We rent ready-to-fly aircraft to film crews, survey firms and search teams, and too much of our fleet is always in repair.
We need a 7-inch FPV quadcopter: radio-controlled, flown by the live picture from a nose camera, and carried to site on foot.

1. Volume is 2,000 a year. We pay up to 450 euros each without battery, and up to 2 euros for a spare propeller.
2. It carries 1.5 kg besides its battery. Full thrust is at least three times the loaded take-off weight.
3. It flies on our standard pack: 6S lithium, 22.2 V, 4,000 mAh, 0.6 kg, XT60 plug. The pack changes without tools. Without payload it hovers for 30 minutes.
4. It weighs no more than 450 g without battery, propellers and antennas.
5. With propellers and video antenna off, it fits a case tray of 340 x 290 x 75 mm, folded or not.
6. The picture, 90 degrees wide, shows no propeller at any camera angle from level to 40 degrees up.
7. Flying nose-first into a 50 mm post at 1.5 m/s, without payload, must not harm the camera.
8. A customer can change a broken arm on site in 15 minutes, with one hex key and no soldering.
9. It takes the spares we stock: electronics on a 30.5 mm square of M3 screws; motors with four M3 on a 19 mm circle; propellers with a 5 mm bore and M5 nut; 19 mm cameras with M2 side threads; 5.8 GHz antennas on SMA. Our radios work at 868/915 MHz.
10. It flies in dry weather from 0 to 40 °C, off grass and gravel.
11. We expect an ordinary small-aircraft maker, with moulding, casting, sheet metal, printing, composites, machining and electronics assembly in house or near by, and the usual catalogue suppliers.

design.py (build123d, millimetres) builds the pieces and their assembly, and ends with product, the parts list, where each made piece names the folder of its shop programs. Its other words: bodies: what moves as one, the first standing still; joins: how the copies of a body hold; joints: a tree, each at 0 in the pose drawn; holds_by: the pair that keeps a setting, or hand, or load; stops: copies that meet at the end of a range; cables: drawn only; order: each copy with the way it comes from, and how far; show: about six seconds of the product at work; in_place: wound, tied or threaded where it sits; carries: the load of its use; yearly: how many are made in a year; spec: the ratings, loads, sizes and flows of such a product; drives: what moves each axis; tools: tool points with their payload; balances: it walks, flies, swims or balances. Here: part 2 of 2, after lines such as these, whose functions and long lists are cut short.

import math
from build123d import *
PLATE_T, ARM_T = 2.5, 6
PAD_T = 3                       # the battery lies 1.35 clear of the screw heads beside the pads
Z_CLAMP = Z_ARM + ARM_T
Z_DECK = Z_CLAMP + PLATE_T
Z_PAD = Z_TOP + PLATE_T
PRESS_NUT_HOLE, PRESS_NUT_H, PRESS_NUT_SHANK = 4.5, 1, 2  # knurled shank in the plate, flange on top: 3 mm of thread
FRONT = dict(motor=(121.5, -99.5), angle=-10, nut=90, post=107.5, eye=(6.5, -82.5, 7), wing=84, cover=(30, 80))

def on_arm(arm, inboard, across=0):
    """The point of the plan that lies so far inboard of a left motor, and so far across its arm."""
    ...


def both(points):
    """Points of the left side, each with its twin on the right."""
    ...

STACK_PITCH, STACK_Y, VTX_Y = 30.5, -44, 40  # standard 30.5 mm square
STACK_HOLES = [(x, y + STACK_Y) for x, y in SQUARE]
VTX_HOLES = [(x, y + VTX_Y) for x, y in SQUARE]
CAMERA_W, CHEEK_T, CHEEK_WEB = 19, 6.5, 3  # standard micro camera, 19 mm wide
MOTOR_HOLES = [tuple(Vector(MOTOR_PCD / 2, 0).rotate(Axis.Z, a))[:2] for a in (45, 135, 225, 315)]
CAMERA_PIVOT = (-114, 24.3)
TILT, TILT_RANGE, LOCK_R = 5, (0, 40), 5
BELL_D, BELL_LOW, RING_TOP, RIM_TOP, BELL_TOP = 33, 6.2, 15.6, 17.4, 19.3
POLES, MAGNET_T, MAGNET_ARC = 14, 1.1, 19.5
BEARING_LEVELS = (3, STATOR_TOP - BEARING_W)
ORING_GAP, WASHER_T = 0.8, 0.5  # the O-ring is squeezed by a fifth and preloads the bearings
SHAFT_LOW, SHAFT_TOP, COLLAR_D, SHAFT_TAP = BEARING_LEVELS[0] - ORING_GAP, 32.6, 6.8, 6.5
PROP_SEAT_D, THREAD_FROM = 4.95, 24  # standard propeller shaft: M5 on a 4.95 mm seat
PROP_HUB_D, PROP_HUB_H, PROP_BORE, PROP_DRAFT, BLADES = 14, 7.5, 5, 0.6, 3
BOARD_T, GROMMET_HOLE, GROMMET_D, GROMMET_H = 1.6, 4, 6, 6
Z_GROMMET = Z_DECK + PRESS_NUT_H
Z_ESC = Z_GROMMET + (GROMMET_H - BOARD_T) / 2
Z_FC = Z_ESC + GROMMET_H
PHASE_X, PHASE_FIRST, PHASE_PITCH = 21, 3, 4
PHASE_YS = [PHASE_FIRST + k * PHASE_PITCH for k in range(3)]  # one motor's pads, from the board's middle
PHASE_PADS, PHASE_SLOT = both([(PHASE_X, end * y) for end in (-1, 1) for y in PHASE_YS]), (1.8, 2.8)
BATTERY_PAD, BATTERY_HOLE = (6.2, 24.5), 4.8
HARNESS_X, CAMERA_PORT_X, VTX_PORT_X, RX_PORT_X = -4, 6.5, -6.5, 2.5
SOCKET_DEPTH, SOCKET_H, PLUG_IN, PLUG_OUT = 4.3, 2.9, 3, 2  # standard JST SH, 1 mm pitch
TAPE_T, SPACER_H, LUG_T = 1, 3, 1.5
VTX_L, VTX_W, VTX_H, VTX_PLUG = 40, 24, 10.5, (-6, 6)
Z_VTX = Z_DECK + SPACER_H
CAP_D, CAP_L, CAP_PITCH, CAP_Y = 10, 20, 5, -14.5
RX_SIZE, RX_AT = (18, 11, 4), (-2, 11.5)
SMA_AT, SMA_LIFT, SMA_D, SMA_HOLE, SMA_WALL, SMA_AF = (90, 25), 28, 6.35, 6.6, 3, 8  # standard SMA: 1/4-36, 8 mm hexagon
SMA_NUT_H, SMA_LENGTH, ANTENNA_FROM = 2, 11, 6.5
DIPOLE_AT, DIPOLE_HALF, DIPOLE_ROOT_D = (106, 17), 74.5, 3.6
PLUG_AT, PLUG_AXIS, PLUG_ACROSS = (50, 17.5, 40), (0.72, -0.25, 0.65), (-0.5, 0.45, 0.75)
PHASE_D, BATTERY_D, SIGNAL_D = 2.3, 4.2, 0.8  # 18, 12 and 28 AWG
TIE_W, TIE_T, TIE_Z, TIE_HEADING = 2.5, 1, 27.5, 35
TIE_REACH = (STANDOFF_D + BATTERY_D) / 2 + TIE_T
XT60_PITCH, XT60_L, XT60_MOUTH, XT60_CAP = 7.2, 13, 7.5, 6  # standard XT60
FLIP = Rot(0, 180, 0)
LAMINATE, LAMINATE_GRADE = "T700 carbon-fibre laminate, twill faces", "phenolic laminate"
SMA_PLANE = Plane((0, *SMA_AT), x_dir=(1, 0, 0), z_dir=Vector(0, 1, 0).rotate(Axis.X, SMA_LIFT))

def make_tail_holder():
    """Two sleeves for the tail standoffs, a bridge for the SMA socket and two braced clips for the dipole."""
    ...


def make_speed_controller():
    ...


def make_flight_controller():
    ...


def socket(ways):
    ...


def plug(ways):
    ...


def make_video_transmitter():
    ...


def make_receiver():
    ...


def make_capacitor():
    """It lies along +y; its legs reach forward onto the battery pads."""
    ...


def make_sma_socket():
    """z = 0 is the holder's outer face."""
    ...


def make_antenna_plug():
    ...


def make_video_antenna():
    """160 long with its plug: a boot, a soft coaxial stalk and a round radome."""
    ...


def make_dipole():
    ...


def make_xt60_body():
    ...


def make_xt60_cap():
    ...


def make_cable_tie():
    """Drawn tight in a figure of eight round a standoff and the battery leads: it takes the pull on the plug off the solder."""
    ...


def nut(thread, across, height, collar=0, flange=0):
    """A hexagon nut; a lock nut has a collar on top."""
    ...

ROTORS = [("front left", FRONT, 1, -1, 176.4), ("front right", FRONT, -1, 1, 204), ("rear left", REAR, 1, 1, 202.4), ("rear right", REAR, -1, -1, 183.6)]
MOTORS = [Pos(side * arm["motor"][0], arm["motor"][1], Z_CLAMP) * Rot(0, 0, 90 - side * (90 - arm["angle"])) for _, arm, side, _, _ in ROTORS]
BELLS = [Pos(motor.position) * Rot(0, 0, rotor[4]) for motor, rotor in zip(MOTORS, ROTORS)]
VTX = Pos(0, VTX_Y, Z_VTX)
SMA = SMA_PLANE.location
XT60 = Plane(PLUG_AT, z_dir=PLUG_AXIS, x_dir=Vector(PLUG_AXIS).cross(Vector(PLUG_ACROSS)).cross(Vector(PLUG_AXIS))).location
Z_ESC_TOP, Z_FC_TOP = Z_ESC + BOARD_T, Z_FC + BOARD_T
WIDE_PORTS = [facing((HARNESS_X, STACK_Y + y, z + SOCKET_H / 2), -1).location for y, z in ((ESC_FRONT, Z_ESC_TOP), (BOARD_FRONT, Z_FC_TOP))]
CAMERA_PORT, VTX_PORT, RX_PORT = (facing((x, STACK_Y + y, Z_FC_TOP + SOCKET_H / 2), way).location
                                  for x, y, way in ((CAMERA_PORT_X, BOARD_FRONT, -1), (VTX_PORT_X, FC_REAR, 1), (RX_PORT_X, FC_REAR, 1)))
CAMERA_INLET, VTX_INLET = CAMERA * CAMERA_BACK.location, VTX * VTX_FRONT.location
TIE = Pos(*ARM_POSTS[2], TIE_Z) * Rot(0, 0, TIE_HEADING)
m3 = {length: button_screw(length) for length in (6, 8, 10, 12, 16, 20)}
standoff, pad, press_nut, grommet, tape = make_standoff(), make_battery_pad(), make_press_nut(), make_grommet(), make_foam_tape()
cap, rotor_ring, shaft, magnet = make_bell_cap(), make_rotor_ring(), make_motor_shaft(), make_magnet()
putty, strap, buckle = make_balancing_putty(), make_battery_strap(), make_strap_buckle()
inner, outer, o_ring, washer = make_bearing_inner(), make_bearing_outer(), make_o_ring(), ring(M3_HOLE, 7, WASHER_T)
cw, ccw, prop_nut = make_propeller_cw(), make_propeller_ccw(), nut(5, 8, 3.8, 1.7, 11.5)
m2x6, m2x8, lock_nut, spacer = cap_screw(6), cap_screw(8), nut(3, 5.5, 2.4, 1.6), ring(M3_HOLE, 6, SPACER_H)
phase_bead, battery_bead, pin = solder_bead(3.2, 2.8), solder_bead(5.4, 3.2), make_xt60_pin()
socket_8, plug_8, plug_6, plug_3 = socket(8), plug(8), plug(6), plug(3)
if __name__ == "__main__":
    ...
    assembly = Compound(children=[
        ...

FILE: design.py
        *[motor * Pos(x, y, -ARM_T) * FLIP * m3[10] for motor in MOTORS for x, y in MOTOR_HOLES],  # Motor screw
        *[bell * Pos(0, 0, z) * outer for bell in BELLS for z in BEARING_LEVELS],  # Bearing outer ring
        *[bell * Pos(0, 0, z) * inner for bell in BELLS for z in BEARING_LEVELS],  # Bearing inner ring
        *[bell * shaft for bell in BELLS],  # Motor shaft
        *[bell * cap for bell in BELLS],  # Bell cap
        *[bell * rotor_ring for bell in BELLS],  # Rotor ring
        *[bell * Rot(0, 0, 360 * k / POLES - MAGNET_ARC / 2) * magnet for bell in BELLS for k in range(POLES)],  # Magnet
        *[bell * putty for bell in BELLS],  # Balancing putty
        *[bell * Pos(0, 0, SHAFT_LOW + ORING_GAP / 2) * o_ring for bell in BELLS],  # Shaft O-ring
        *[bell * Pos(0, 0, SHAFT_LOW - WASHER_T) * washer for bell in BELLS],  # Shaft washer
        *[bell * Pos(0, 0, SHAFT_LOW - WASHER_T) * FLIP * m3[6] for bell in BELLS],  # Shaft screw
        *[bell * Pos(0, 0, BELL_TOP) * cw for bell, rotor in zip(BELLS, ROTORS) if rotor[3] < 0],  # Propeller CW
        *[bell * Pos(0, 0, BELL_TOP) * ccw for bell, rotor in zip(BELLS, ROTORS) if rotor[3] > 0],  # Propeller CCW
        *[bell * Pos(0, 0, BELL_TOP + PROP_HUB_H) * prop_nut for bell in BELLS],  # Propeller nut
        *[Pos(x, y, Z_CLAMP) * FLIP * m3[20] for x, y in STACK_HOLES],  # Stack screw
        *[Pos(x, y, Z_GROMMET + level * GROMMET_H) * grommet for level in (0, 1) for x, y in STACK_HOLES],  # Grommet
        *[Pos(x, y, Z_GROMMET + 2 * GROMMET_H) * lock_nut for x, y in STACK_HOLES],  # Stack nut
        Pos(0, STACK_Y, Z_ESC) * make_speed_controller(),  # Speed controller-1
        Pos(0, STACK_Y, Z_FC) * make_flight_controller(),  # Flight controller-1
        *[Pos(x, STACK_Y + y, Z_ESC_TOP) * phase_bead for x, y in PHASE_PADS],  # Motor pad solder
        *[Pos(x, STACK_Y + y, Z_ESC_TOP) * battery_bead for x, y in both([BATTERY_PAD])],  # Battery pad solder
        *[port * socket_8 for port in WIDE_PORTS],  # Socket 8-way
        *[port * plug_8 for port in WIDE_PORTS],  # Plug 8-way
        VTX_PORT * socket(6),  # Socket 6-way-1
        *[port * plug_6 for port in (VTX_PORT, VTX_INLET)],  # Plug 6-way
        RX_PORT * socket(4),  # Socket 4-way-1
        RX_PORT * plug(4),  # Plug 4-way-1
        CAMERA_PORT * socket(3),  # Socket 3-way-1
        *[port * plug_3 for port in (CAMERA_PORT, CAMERA_INLET)],  # Plug 3-way
        Pos(0, CAP_Y, Z_DECK + TAPE_T + CAP_D / 2) * make_capacitor(),  # Capacitor-1
        Pos(0, CAP_Y + CAP_L / 2, Z_DECK) * Rot(0, 0, 90) * tape,  # Foam tape-1
        Pos(*RX_AT, Z_DECK) * tape,  # Foam tape-2
        Pos(*RX_AT, Z_DECK + TAPE_T) * make_receiver(),  # Receiver-1
        VTX * make_video_transmitter(),  # Video transmitter-1
        *[Pos(x, y, Z_DECK) * spacer for x, y in VTX_HOLES],  # Spacer
        *[Pos(x, y, Z_VTX + LUG_T) * m3[12] for x, y in VTX_HOLES],  # Transmitter screw
        *[Pos(x, y, Z_CLAMP) * FLIP * lock_nut for x, y in VTX_HOLES],  # Transmitter nut
        Pos() * make_tail_holder(),  # Tail holder-1
        SMA * make_sma_socket(),  # SMA socket-1
        SMA * nut(SMA_D, SMA_AF, SMA_NUT_H),  # SMA nut-1
        SMA * Pos(0, 0, ANTENNA_FROM) * make_antenna_plug(),  # Antenna plug-1
        SMA * Pos(0, 0, ANTENNA_FROM) * make_video_antenna(),  # Video antenna-1
        Pos(0, *DIPOLE_AT) * make_dipole(),  # Dipole-1
        TIE * make_cable_tie(),  # Cable tie-1
        XT60 * make_xt60_body(),  # XT60 body-1
        XT60 * make_xt60_cap(),  # XT60 cap-1
        *[XT60 * Pos(side * XT60_PITCH / 2, 0, XT60_L - XT60_MOUTH) * pin for side in (1, -1)],  # XT60 pin
    ])


# ---------------------------------------------------------------- Wiring
def cable(d, colour, points, start=None, end=None, first_on="frame"):
    """A cable through points; start and end are its directions at its two terminals."""
    points = [Vector(p) for p in points]
    legs = [b - a for a, b in zip(points, points[1:])]
    ways = [Vector(start or legs[0]), *[a / a.length ** 2 + b / b.length ** 2 for a, b in zip(legs, legs[1:])], Vector(end or legs[-1])]
    bodies = [first_on] + ["frame"] * len(points)
    return {"d": d, "finish": "black rubber" if colour == "black" else f"{colour} plastic", "through": [[body, list(p), list(way.normalized())] for body, p, way in zip(bodies, points, ways)]}


def at(place, x=0, y=0, z=0):
    return (place * Pos(x, y, z)).position


LOOP_R, LANE, Z_WIRE = 7.5, PHASE_D + 0.05, Z_DECK + PHASE_D / 2 + 0.15
# A motor's wires pass the board's corner one above the other, and the top one lands first: x, distance from the stack's centre, z
PAST_CORNER = [[(14.5, 29.5, 14), (21, 26, 14), (25.3, 17.5, 14), (25.8, 9.5, 14.8)], [(17.5, 25, 14.3), (23, 20, 16), (25.2, 12.5, 17.3)], [(18, 22.7, 16.3), (21.7, 17.5, 18.7)]]


def phase_wire(arm, side, k):
    """Wire k of a motor: along the arm under its cover, round the inside of the standoff, and out to its pad."""
    way = 1 if arm is FRONT else -1  # toward the stack
    lane, radius, (near, far) = way * (1 - k) * LANE, LOOP_R + k * LANE, arm["cover"]
    path = [(*on_arm(arm, inboard, lane - way * aside), z) for inboard, aside, z in (
        (23, 0, Z_CLAMP + 2.2), (near, 0, Z_CLAMP + 2.2), (far - 12, 0, Z_CLAMP + 2.2), (far - 1, 0, Z_CLAMP + 3), (arm["nut"], 4, Z_WIRE + PRESS_NUT_H + 0.6))]
    (x, y), headings = ((16.5, -80.5), (270, 230, 195, 160, 125)) if way > 0 else ((17.5, -7.5), (125, 160, 195, 230))
    path += [(x + radius * math.cos(math.radians(a)), y + radius * math.sin(math.radians(a)), Z_WIRE) for a in headings]
    path += [(x, STACK_Y - way * y, z) for x, y, z in [*PAST_CORNER[k], (PHASE_X + 1.6, PHASE_YS[k] + 1, Z_ESC_TOP + 1.3)]]
    return cable(PHASE_D, "black", [(side * x, y, z) for x, y, z in path], end=(-0.55 * side, way, 0.1))


def battery_lead(side, colour, before, after):
    """From its pad, through the cable tie, to the plug."""
    pad = (side * BATTERY_PAD[0], STACK_Y + BATTERY_PAD[1] + 2.2, Z_ESC_TOP + 2.3)
    tied = [at(TIE, x, TIE_REACH, -side * BATTERY_D / 2) for x in (-TIE_W / 2, TIE_W / 2)]
    return cable(BATTERY_D, colour, [pad, before, *tied, after, at(XT60, -side * XT60_PITCH / 2, 0, -XT60_CAP)], start=(-0.1, 1, 0.9), end=PLUG_AXIS)


def harness(colours, first, path, last, first_on="frame"):
    """Signal wires side by side, 1 mm apart, from one plug or row of pads to the next."""
    wires = []
    for k, colour in enumerate(colours):
        shift = Vector(k - (len(colours) - 1) / 2, 0, 0)
        points = [at(first, z=PLUG_OUT), *map(Vector, path), at(last, z=PLUG_OUT)]
        wires.append(cable(SIGNAL_D, colour, [p + shift for p in points], Plane(first).z_dir, -Plane(last).z_dir, first_on))
    return wires


RX_PADS = Pos(*RX_AT, Z_DECK + TAPE_T + RX_SIZE[2] - PLUG_OUT)
HARNESS_LOOP = [(-78, 18.3), (-84, 19.3), (-86.5, 23), (-84, 26.5), (-76, 26.5)]  # y, z: 45 mm of wire, so that the upper board floats, and lifts off its studs plugged in
# Supply: the pilot's 6S pack, 22.2 V (25.2 V full), through the XT60 plug and two 12 AWG leads to the speed controller, its 1000 uF capacitor and its surge diode:
# about 25 A in a hover with payload, 170 A for seconds at full throttle. There is no fuse, as on all such aircraft; the flight controller measures volts and amps, and warns.
# Speed controller: four bridges of 0.85 milliohm transistors for 60 A, each on three 18 AWG wires to one motor (11 A in that hover, 42 A peak);
# rotor position is sensed from back-EMF, braking is electrical.
# Eight-wire harness between the two boards: battery plus (0.7 A), ground on two wires, the current signal and four throttle signals.
# Flight controller: 5 V feeds the camera (0.2 A, three wires); 9 V feeds the transmitter (1.2 A, six wires: a contact bears 1 A, so plus and ground have two each);
# 4.5 V, through one diode from the 5 V and one from USB, feeds the receiver (0.1 A, four wires) and the 3.3 V of processor, gyro, barometer and log memory.
# Each socket of the flight controller has its own number of ways (8, 6, 4 and 3), so that no two leads can be swapped.
# Coaxial leads run from the transmitter to the SMA socket and from the receiver to the dipole.
# Stop: the radio's disarm switch and the firmware's failsafe shut the bridges; pulling the plug isolates.
cables = [
    *[phase_wire(arm, side, k) for _, arm, side, _, _ in ROTORS for k in range(3)],
    battery_lead(-1, "red", (-3, -10.5, 26.5), (27.5, 16, 29.5)),
    battery_lead(1, "black", (7.5, -8, 25), (27.5, 12.5, 25)),
    *harness(["red", "black", "black", "orange", "white", "yellow", "green", "blue"], WIDE_PORTS[0], [(HARNESS_X, y, z) for y, z in HARNESS_LOOP], WIDE_PORTS[1]),
    *harness(["red", "black", "yellow"], CAMERA_INLET, [(2.5, -89, 20), (5.5, -77, 21)], CAMERA_PORT, "camera"),  # it sags, to let the camera tilt
    *harness(["red", "red", "black", "black", "yellow", "white"], VTX_PORT, [(-7.5, -17.5, 27.5), (-9, -9, 31.5), (-8.5, 4, 30), (-6.5, 13, 23)], VTX_INLET),
    *harness(["red", "black", "green", "blue"], RX_PORT, [(RX_PORT_X, -16, 28), (1.5, -7, 32.5), (-1, 3, 32.5), (-2, 10, 28)], RX_PADS),
    cable(1.8, "black", [at(VTX, 0, VTX_L / 2 + 2, 3), (2, 70, 19.2), (2.5, 76, 25.7), (0, 69.5, 32.2), (-2.5, 63, 25.7), (-2, 68.5, 18.8), at(SMA, z=-12)],
          (0, 1, 0), SMA_PLANE.z_dir),  # with a loop, so that it can be unplugged
    cable(1.2, "black", [(RX_AT[0] + 2, RX_AT[1] + RX_SIZE[1] / 2, 14.9), (0, 24, 14), (0, 60, 14), (0, 85, 14.2), (0, DIPOLE_AT[0] - 6, DIPOLE_AT[1])], (0, 1, -0.2), (0, 1, 0)),
]


# ---------------------------------------------------------------- Product
def copies(name, count, first=1):
    return [f"{name}-{n}" for n in range(first, first + count)]


def of_motor(name, n, count=1):
    """The copies of a piece that belong to motor n."""
    return copies(name, count, (n - 1) * count + 1)


def made(folder, material, finish, **more):
    return {"folder": folder, "material": material, "finish": finish, **more}


def bought(name, material, finish, grams, **more):
    return {"bought": name, "material": material, "finish": finish, "grams": grams, **more}


def thread(d, pitch, start, end, male=False):
    return {"male": male, "d": d, "pitch": pitch, "from": list(start), "to": list(end)}


def put(names, way=None, travel=30):
    return {"put": [names] if isinstance(names, str) else names, **({"from": list(way), "travel": travel} if way else {})}


ABOVE, BELOW, LEFT, RIGHT, AHEAD, BEHIND = (0, 0, 1), (0, 0, -1), (1, 0, 0), (-1, 0, 0), (0, -1, 0), (0, 1, 0)
NUMBERS = range(1, 5)
PROPELLERS = ["Propeller CW-1", "Propeller CCW-1", "Propeller CCW-2", "Propeller CW-2"]
ARM_COPIES = copies("Front arm", 2) + copies("Rear arm", 2)
COVER_COPIES = copies("Front wire cover", 2) + copies("Rear wire cover", 2)
CAMERA_UNIT = ["Camera-1", "Lens barrel-1", "Lens glass-1"]
CARBON, BLACK_ANODISED, SMA_PITCH = "#2b2b2d plastic", "#1b1b1d anodised", 25.4 / 36
STATOR, CAMERA_NAME = "wound stator 2807, 12 slots, 1300 rpm/V, 22.2 V 1000 W peak", "FPV micro camera 19 mm, 5 V 1 W"
ANTENNA, XT60_NAME = "video antenna 5.8 GHz RHCP, 160 mm, SMA", "XT60H male plug, 60 A"
STRAP = "hook-and-loop battery strap 20 x 250 with steel buckle"


def motor_steps(n):
    bearings = list(zip(of_motor("Bearing outer ring", n, 2), of_motor("Bearing inner ring", n, 2)))
    return [{"group": f"bell {n}", "steps": [put(f"Motor shaft-{n}"), put(f"Bell cap-{n}", ABOVE), put(f"Rotor ring-{n}", BELOW),
                                             put(of_motor("Magnet", n, POLES), BELOW),  # one by one, each up into its seat between two teeth
                                             put(f"Balancing putty-{n}", BELOW)]},  # the cured bell is spun on the balancing machine
            {"group": f"motor {n}", "steps": [put(f"Motor base-{n}"), put(list(bearings[0]), BELOW), put(list(bearings[1]), ABOVE),
                                              put([f"Stator core-{n}", f"Stator winding-{n}", f"Lead sleeve-{n}"], ABOVE), put(f"@bell {n}", ABOVE),
                                              put(f"Shaft O-ring-{n}", BELOW), put(f"Shaft washer-{n}", BELOW), put(f"Shaft screw-{n}", BELOW)]}]


def motor_joins(n):
    return [*[[ring_, f"Motor base-{n}", "press"] for ring_ in of_motor("Bearing outer ring", n, 2)],
            [f"Stator core-{n}", f"Motor base-{n}", "glue"], [f"Bell cap-{n}", f"Motor shaft-{n}", "press"],
            [f"Rotor ring-{n}", f"Bell cap-{n}", "press"], [f"Rotor ring-{n}", f"Bell cap-{n}", "glue"], [f"Balancing putty-{n}", f"Rotor ring-{n}", "glue"],
            *[[magnet_, f"Rotor ring-{n}", "glue"] for magnet_ in of_motor("Magnet", n, POLES)]]  # poles alternate


CHEEKS, STANDOFFS, PRESS_NUTS = ["Left cheek-1", "Right cheek-1"], copies("Standoff", 6), copies("Press nut", 8)
# Screws and what they turn into, with medium thread lock: the frame shakes. M3 screws through the laminate are tightened to 0.6 N m.
THREAD_LOCKED = [*zip(copies("Shaft screw", 4), copies("Motor shaft", 4)), *[(screw, f"Motor base-{n}") for n in NUMBERS for screw in of_motor("Motor screw", n, 4)],
                 *zip(copies("Arm screw", 4) + copies("Stack screw", 4), PRESS_NUTS), *zip(copies("Root screw", 4) + copies("Tail screw", 2), STANDOFFS),
                 *zip(copies("Top screw", 8), CHEEKS + STANDOFFS), *zip(copies("Cage screw", 2), CHEEKS), *zip(copies("Crossbar screw", 2), 2 * ["Crossbar-1"]), ("SMA nut-1", "SMA socket-1")]
PLUGGED = [*zip(copies("Plug 8-way", 2), copies("Socket 8-way", 2)), *zip(copies("Plug 6-way", 2), ["Socket 6-way-1", "Video transmitter-1"]),
           ("Plug 4-way-1", "Socket 4-way-1"), *zip(copies("Plug 3-way", 2), ["Socket 3-way-1", "Camera-1"])]
FC_SOCKETS = ["Socket 8-way-2", "Socket 6-way-1", "Socket 4-way-1", "Socket 3-way-1"]


product = {
    "name": "7-inch FPV quadcopter",
    "yearly": 2000,
    "pieces": {
        "Bottom plate": made("bottom_plate", LAMINATE_GRADE, CARBON, stock=LAMINATE),
        "Clamp plate": made("clamp_plate", LAMINATE_GRADE, CARBON, stock=LAMINATE),
        "Top plate": made("top_plate", LAMINATE_GRADE, CARBON, stock=LAMINATE),
        "Front arm": made("front_arm", LAMINATE_GRADE, CARBON, stock=LAMINATE),
        "Rear arm": made("rear_arm", LAMINATE_GRADE, CARBON, stock=LAMINATE),
        "Front wire cover": made("front_wire_cover", "PC", "#414144 plastic"),
        "Rear wire cover": made("rear_wire_cover", "PC", "#414144 plastic"),
        "Battery pad": made("battery_pad", "rubber EPDM", "black rubber"),
        "Standoff": made("standoff", "aluminium 6061-T6", BLACK_ANODISED),
        "Left cheek": made("left_cheek", "aluminium 6061-T6", "aluminium"),
        "Right cheek": made("right_cheek", "aluminium 6061-T6", "aluminium"),
        "Crossbar": made("crossbar", "aluminium 6061-T6", "gold"),
        "Tail holder": made("tail_holder", "PA12", "black plastic"),
        "Motor base": made("motor_base", "aluminium 7075-T6", BLACK_ANODISED),
        "Bell cap": made("bell_cap", "aluminium 7075-T6", BLACK_ANODISED),
        "Rotor ring": made("rotor_ring", "mild steel S235", "blackened steel"),
        "Motor shaft": made("motor_shaft", "stainless steel 420", "stainless steel", threads=[thread(5, 0.8, (0, 0, SHAFT_TOP), (0, 0, THREAD_FROM), True)]),
        "Propeller CW": made("propeller_cw", "PC", "#24242c plastic"),
        "Propeller CCW": made("propeller_ccw", "PC", "#24242c plastic"),
        "Speed controller": made("speed_controller", "FR4", "black plastic"),
        "Flight controller": made("flight_controller", "FR4", "black plastic"),
        **{name: {"bought": f"ISO7380 M3x{length}", "finish": "stainless steel"} for name, length in (
            ("Shaft screw", 6), ("Top screw", 8), ("Tail screw", 8), ("Cage screw", 8), ("Motor screw", 10), ("Transmitter screw", 12), ("Arm screw", 12), ("Root screw", 16), ("Stack screw", 20))},
        "Camera screw": {"bought": "ISO4762 M2x6", "finish": "stainless steel"},
        "Crossbar screw": {"bought": "ISO4762 M2x8", "finish": "stainless steel"},
        "Press nut": bought("knurled press nut M3 for carbon plate, 4.5 mm hole", "steel", "stainless steel", 0.3, threads=[thread(3, 0.5, (0, 0, -PRESS_NUT_SHANK), (0, 0, PRESS_NUT_H))]),
        "Stack nut": {"bought": "ISO10511 M3", "finish": "stainless steel"},
        "Transmitter nut": {"bought": "ISO10511 M3", "finish": "stainless steel"},
        "Shaft washer": {"bought": "ISO7089 M3"},
        "Wave washer": {"bought": "DIN137 M2"},
        "Shaft O-ring": {"bought": "ORING 5x1"},
        "Bearing inner ring": {"bought": "BEARING 685"},
        "Bearing outer ring": {"bought": "BEARING 685"},
        "Propeller nut": bought("low flange lock nut M5", "steel", "blackened steel", 1.4, threads=[thread(5, 0.8, (0, 0, 0), (0, 0, 5.5))]),
        "Stator core": bought(STATOR, "electrical steel M270-35A", "#2f4a3c paint", 13),
        "Stator winding": bought(STATOR, "copper", "copper", 8),
        "Lead sleeve": bought(STATOR, "rubber", "black rubber", 0.3),
        "Magnet": bought("arc magnet N52H, 7 x 5 x 1.1", "neodymium", "nickel", 0.29),
        "Balancing putty": bought("epoxy balancing putty", "resin", "blue plastic", 0.005),
        "Battery strap": bought(STRAP, "fabric", "#2a2a2a fabric", 3.5),
        "Strap buckle": bought(STRAP, "steel", "nickel", 0.8),
        "Grommet": bought("silicone stack grommet M3, for a 4 mm hole", "silicone", "#b8404a rubber", 0.12),
        "Spacer": bought("nylon spacer 6 x 3.2 x 3", "PA6", "black plastic", 0.07),
        "Foam tape": bought("double-sided foam tape 15 x 8 x 1", "foam", "dark grey plastic", 0.05),
        "Motor pad solder": bought("solder SAC305, joint on a motor pad", "tin", "chrome", 0.12),
        "Battery pad solder": bought("solder SAC305, joint on a battery pad", "tin", "chrome", 0.5),
        "Socket 8-way": bought("JST SH socket SM08B-SRSS-TB", "PA6", "#e8e0c8 plastic", 0.15),
        "Socket 6-way": bought("JST SH socket SM06B-SRSS-TB", "PA6", "#e8e0c8 plastic", 0.12),
        "Socket 4-way": bought("JST SH socket SM04B-SRSS-TB", "PA6", "#e8e0c8 plastic", 0.1),
        "Socket 3-way": bought("JST SH socket SM03B-SRSS-TB", "PA6", "#e8e0c8 plastic", 0.08),
        "Plug 8-way": bought("JST SH plug SHR-08V-S-B", "PA6", "white plastic", 0.08),
        "Plug 6-way": bought("JST SH plug SHR-06V-S-B", "PA6", "white plastic", 0.06),
        "Plug 4-way": bought("JST SH plug SHR-04V-S-B", "PA6", "white plastic", 0.05),
        "Plug 3-way": bought("JST SH plug SHR-03V-S-B", "PA6", "white plastic", 0.04),
        "Capacitor": bought("low-ESR capacitor 1000 uF 35 V, 10 x 20", "aluminium", "black plastic", 2.6),
        "Camera": bought(CAMERA_NAME, "aluminium", "#38383c paint", 4, threads=[
            thread(2, 0.4, (side * CAMERA_W / 2, 0, z), (side * (CAMERA_W / 2 - 4), 0, z)) for z in (0, -LOCK_R) for side in (1, -1)]),
        "Lens barrel": bought(CAMERA_NAME, "aluminium", "black paint", 1.5),
        "Lens glass": bought(CAMERA_NAME, "glass", "#0c0c14 plastic", 0.06),
        "Video transmitter": bought("video transmitter 5.8 GHz 2.5 W output, 9 V, in a finned case", "aluminium", "#303034 paint", 15),
        "Receiver": bought("ExpressLRS receiver 868/915 MHz, 5 V 0.5 W, in shrink sleeve", "FR4", "#1f4a40 plastic", 2),
        "SMA socket": bought("SMA bulkhead socket of the pigtail", "brass", "gold", 3, threads=[thread(SMA_D, SMA_PITCH, (0, 0, SMA_LENGTH), (0, 0, -SMA_WALL), True)]),
        "SMA nut": bought("SMA panel nut 1/4-36", "brass", "gold", 0.4, threads=[thread(SMA_D, SMA_PITCH, (0, 0, 0), (0, 0, SMA_NUT_H))]),
        "Antenna plug": bought(ANTENNA, "brass", "gold", 2.5, threads=[thread(SMA_D, SMA_PITCH, (0, 0, 0), (0, 0, SMA_LENGTH - ANTENNA_FROM))]),
        "Video antenna": bought(ANTENNA, "PC", "#2c2c2e plastic", 8),
        "Dipole": bought("T dipole antenna 868/915 MHz", "TPE", "black plastic", 2),
        "Cable tie": bought("cable tie 100 x 2.5", "PA6", "black plastic", 0.2),
        "XT60 body": bought(XT60_NAME, "PA6", "#f2b84b plastic", 1.3),
        "XT60 cap": bought(XT60_NAME, "PA6", "black plastic", 0.6),
        "XT60 pin": bought(XT60_NAME, "brass", "gold", 0.4),
    },
    "bodies": {
        "frame": ["Clamp plate-1"],
        **{f"{ROTORS[n - 1][0]} rotor": [*[f"{name}-{n}" for name in ("Motor shaft", "Bell cap", "Rotor ring", "Shaft O-ring", "Shaft washer", "Shaft screw", "Propeller nut", "Balancing putty")],
                                         *of_motor("Magnet", n, POLES), *of_motor("Bearing inner ring", n, 2), PROPELLERS[n - 1]] for n in NUMBERS},
        "camera": [*CAMERA_UNIT, *copies("Camera screw", 4), *copies("Wave washer", 2), "Plug 3-way-2"],
    },
    "joins": [
        *[join for n in NUMBERS for join in motor_joins(n)],
        *[[*pair, "glue"] for pair in THREAD_LOCKED],
        *[[name, "Clamp plate-1", "press"] for name in PRESS_NUTS],
        *[[cover, arm, "glue"] for cover, arm in zip(COVER_COPIES, ARM_COPIES)],
        *[[name, "Top plate-1", "glue"] for name in copies("Battery pad", 2)],
        *[[name, "Speed controller-1", "solder"] for name in [*copies("Motor pad solder", 12), *copies("Battery pad solder", 2), "Socket 8-way-1", "Capacitor-1"]],
        *[[name, "Flight controller-1", "solder"] for name in FC_SOCKETS],
        *[[*pair, "press"] for pair in PLUGGED],  # friction ribs hold these plugs, and they pull out by hand
        *[[tape_, other, "glue"] for tape_, unit in zip(copies("Foam tape", 2), ("Capacitor-1", "Receiver-1")) for other in (unit, "Clamp plate-1")],
        ["Dipole-1", "Tail holder-1", "snap"],
        ["Cable tie-1", "Standoff-3", "tie"],
        *[[name, "Top plate-1", "tie"] for name in copies("Battery strap", 2)],
    ],
    "joints": [
        *[{"name": name, "type": "hinge", "on": "frame", "moves": f"{name} rotor", "at": list(motor.position), "axis": [0, 0, hand]} for (name, _, _, hand, _), motor in zip(ROTORS, MOTORS)],
        {"name": "camera tilt", "type": "hinge", "on": "frame", "moves": "camera", "at": [0, *CAMERA_PIVOT], "axis": [-1, 0, 0],
         "range": [angle - TILT for angle in TILT_RANGE], "holds_by": ["Camera screw-3", "Left cheek-1"]},
    ],
    "stops": [{"joint": "camera tilt", "at": angle - TILT, "between": ["Camera screw-3", "Left cheek-1"]} for angle in TILT_RANGE],
    # 1300 rpm/V gives 0.0073 N m/A: 0.15 N m at 20 A, 0.3 N m at 42 A, 21,500 rpm under full load
    "drives": [{"joint": ROTORS[n - 1][0], "by": [f"Stator core-{n}", f"Rotor ring-{n}"], "rated": 0.15, "peak": 0.3, "speed": 129000} for n in NUMBERS],
    "tools": [{"on": "Top plate-1", "at": [0, 0, Z_PAD + PAD_T], "payload_kg": 1.5}],
    "balances": True,
    "cables": cables,

    "order": [
        *[step for n in NUMBERS for step in motor_steps(n)],
        {"group": "deck", "steps": [put("Clamp plate-1"), put(copies("Press nut", 8), ABOVE), put(copies("Stack screw", 4), BELOW)]},
        {"group": "speed controller", "steps": [put("Speed controller-1"), put("Socket 8-way-1", ABOVE), put(copies("Grommet", 4), ABOVE),
                                                put(copies("Motor pad solder", 12) + copies("Battery pad solder", 2), ABOVE), put("Capacitor-1", ABOVE)]},
        {"group": "flight controller", "steps": [put("Flight controller-1"), put(FC_SOCKETS, ABOVE), put(copies("Grommet", 4, 5), ABOVE)]},
        {"group": "cage", "steps": [put("Left cheek-1"), put("Crossbar-1", RIGHT), put("Crossbar screw-1", LEFT), put(CAMERA_UNIT, RIGHT), put("Wave washer-1", LEFT), put(["Camera screw-1", "Camera screw-3"], LEFT),
                                    put("Right cheek-1", RIGHT), put("Wave washer-2", RIGHT), put(["Crossbar screw-2", "Camera screw-2", "Camera screw-4"], RIGHT), put("Plug 3-way-2", Plane(CAMERA_INLET).z_dir)]},
        {"group": "tail", "steps": [put("Tail holder-1"), put("SMA socket-1", -SMA_PLANE.z_dir), put("SMA nut-1", SMA_PLANE.z_dir), put("Dipole-1", BEHIND)]},
        {"group": "transmitter", "steps": [put("Video transmitter-1"), put("Plug 6-way-2", AHEAD)]},
        # The root screws stand in the bottom plate as pilots: each arm drops over one and is clocked by its butt against its twin; the deck drops over all four.
        put("Bottom plate-1"), put(copies("Root screw", 4), BELOW), *[put(arm, ABOVE) for arm in ARM_COPIES], put("@deck", ABOVE),
        put(STANDOFFS[:4], ABOVE), put(copies("Arm screw", 4) + copies("Tail screw", 2), BELOW), put(STANDOFFS[4:], ABOVE),
        *[put(f"@motor {n}", ABOVE) for n in NUMBERS], put(copies("Motor screw", 16), BELOW), put(COVER_COPIES, ABOVE),  # each cover is first slid over its three wires
        put(copies("Foam tape", 2), ABOVE), put("@speed controller", ABOVE), put(["XT60 body-1", "XT60 cap-1", *copies("XT60 pin", 2)], PLUG_AXIS),
        {"put": ["Cable tie-1"], "in_place": "tied"}, put("@flight controller", ABOVE), put(copies("Stack nut", 4), ABOVE),
        put([*copies("Plug 8-way", 2), "Plug 3-way-1"], AHEAD, 8), put(["Plug 6-way-1", "Plug 4-way-1"], BEHIND, 6),
        put("Receiver-1", ABOVE), put(copies("Spacer", 4), ABOVE), put("@transmitter", ABOVE), put(copies("Transmitter screw", 4), ABOVE), put(copies("Transmitter nut", 4), BELOW),
        put("@cage", ABOVE, 40), put(copies("Cage screw", 2), BELOW), put("@tail", ABOVE),
        put("Top plate-1", ABOVE), put(copies("Top screw", 8), ABOVE), put("Battery pad-1", ABOVE), put("Battery pad-2", ABOVE),
        *[{"put": [f"Battery strap-{n}", f"Strap buckle-{n}"], "in_place": "threaded"} for n in (1, 2)],
        put(["Antenna plug-1", "Video antenna-1"], SMA_PLANE.z_dir),
        put(PROPELLERS, ABOVE), put(copies("Propeller nut", 4), ABOVE),
    ],
    "show": [
        {"move": {"camera tilt": 25}, "seconds": 1},
        {"move": {name: 360 for name, *_ in ROTORS}, "seconds": 1.5},
        {"move": {name: 2520 for name, *_ in ROTORS}, "seconds": 3, "steady": True},
        {"move": {"camera tilt": 0, **{name: 2880 for name, *_ in ROTORS}}, "seconds": 1},
    ],
    "carries": [{"on": copies("Battery pad", 2), "newtons": 80}],  # a 0.6 kg battery and the 1.5 kg payload, strapped on, at the 3.8 g of full thrust
    "spec": {
        "grams": 450,
        "volts": 22.2,
        "mates": [["Clamp plate-1", "holes 30.5"], ["Motor base-1", "PCD 19"], ["Motor shaft-1", "M5"]],
        "loads": [{"on": f"Motor base-{n}", "newtons": 25, "way": [0, 0, 1]} for n in NUMBERS],  # full thrust
    },
}
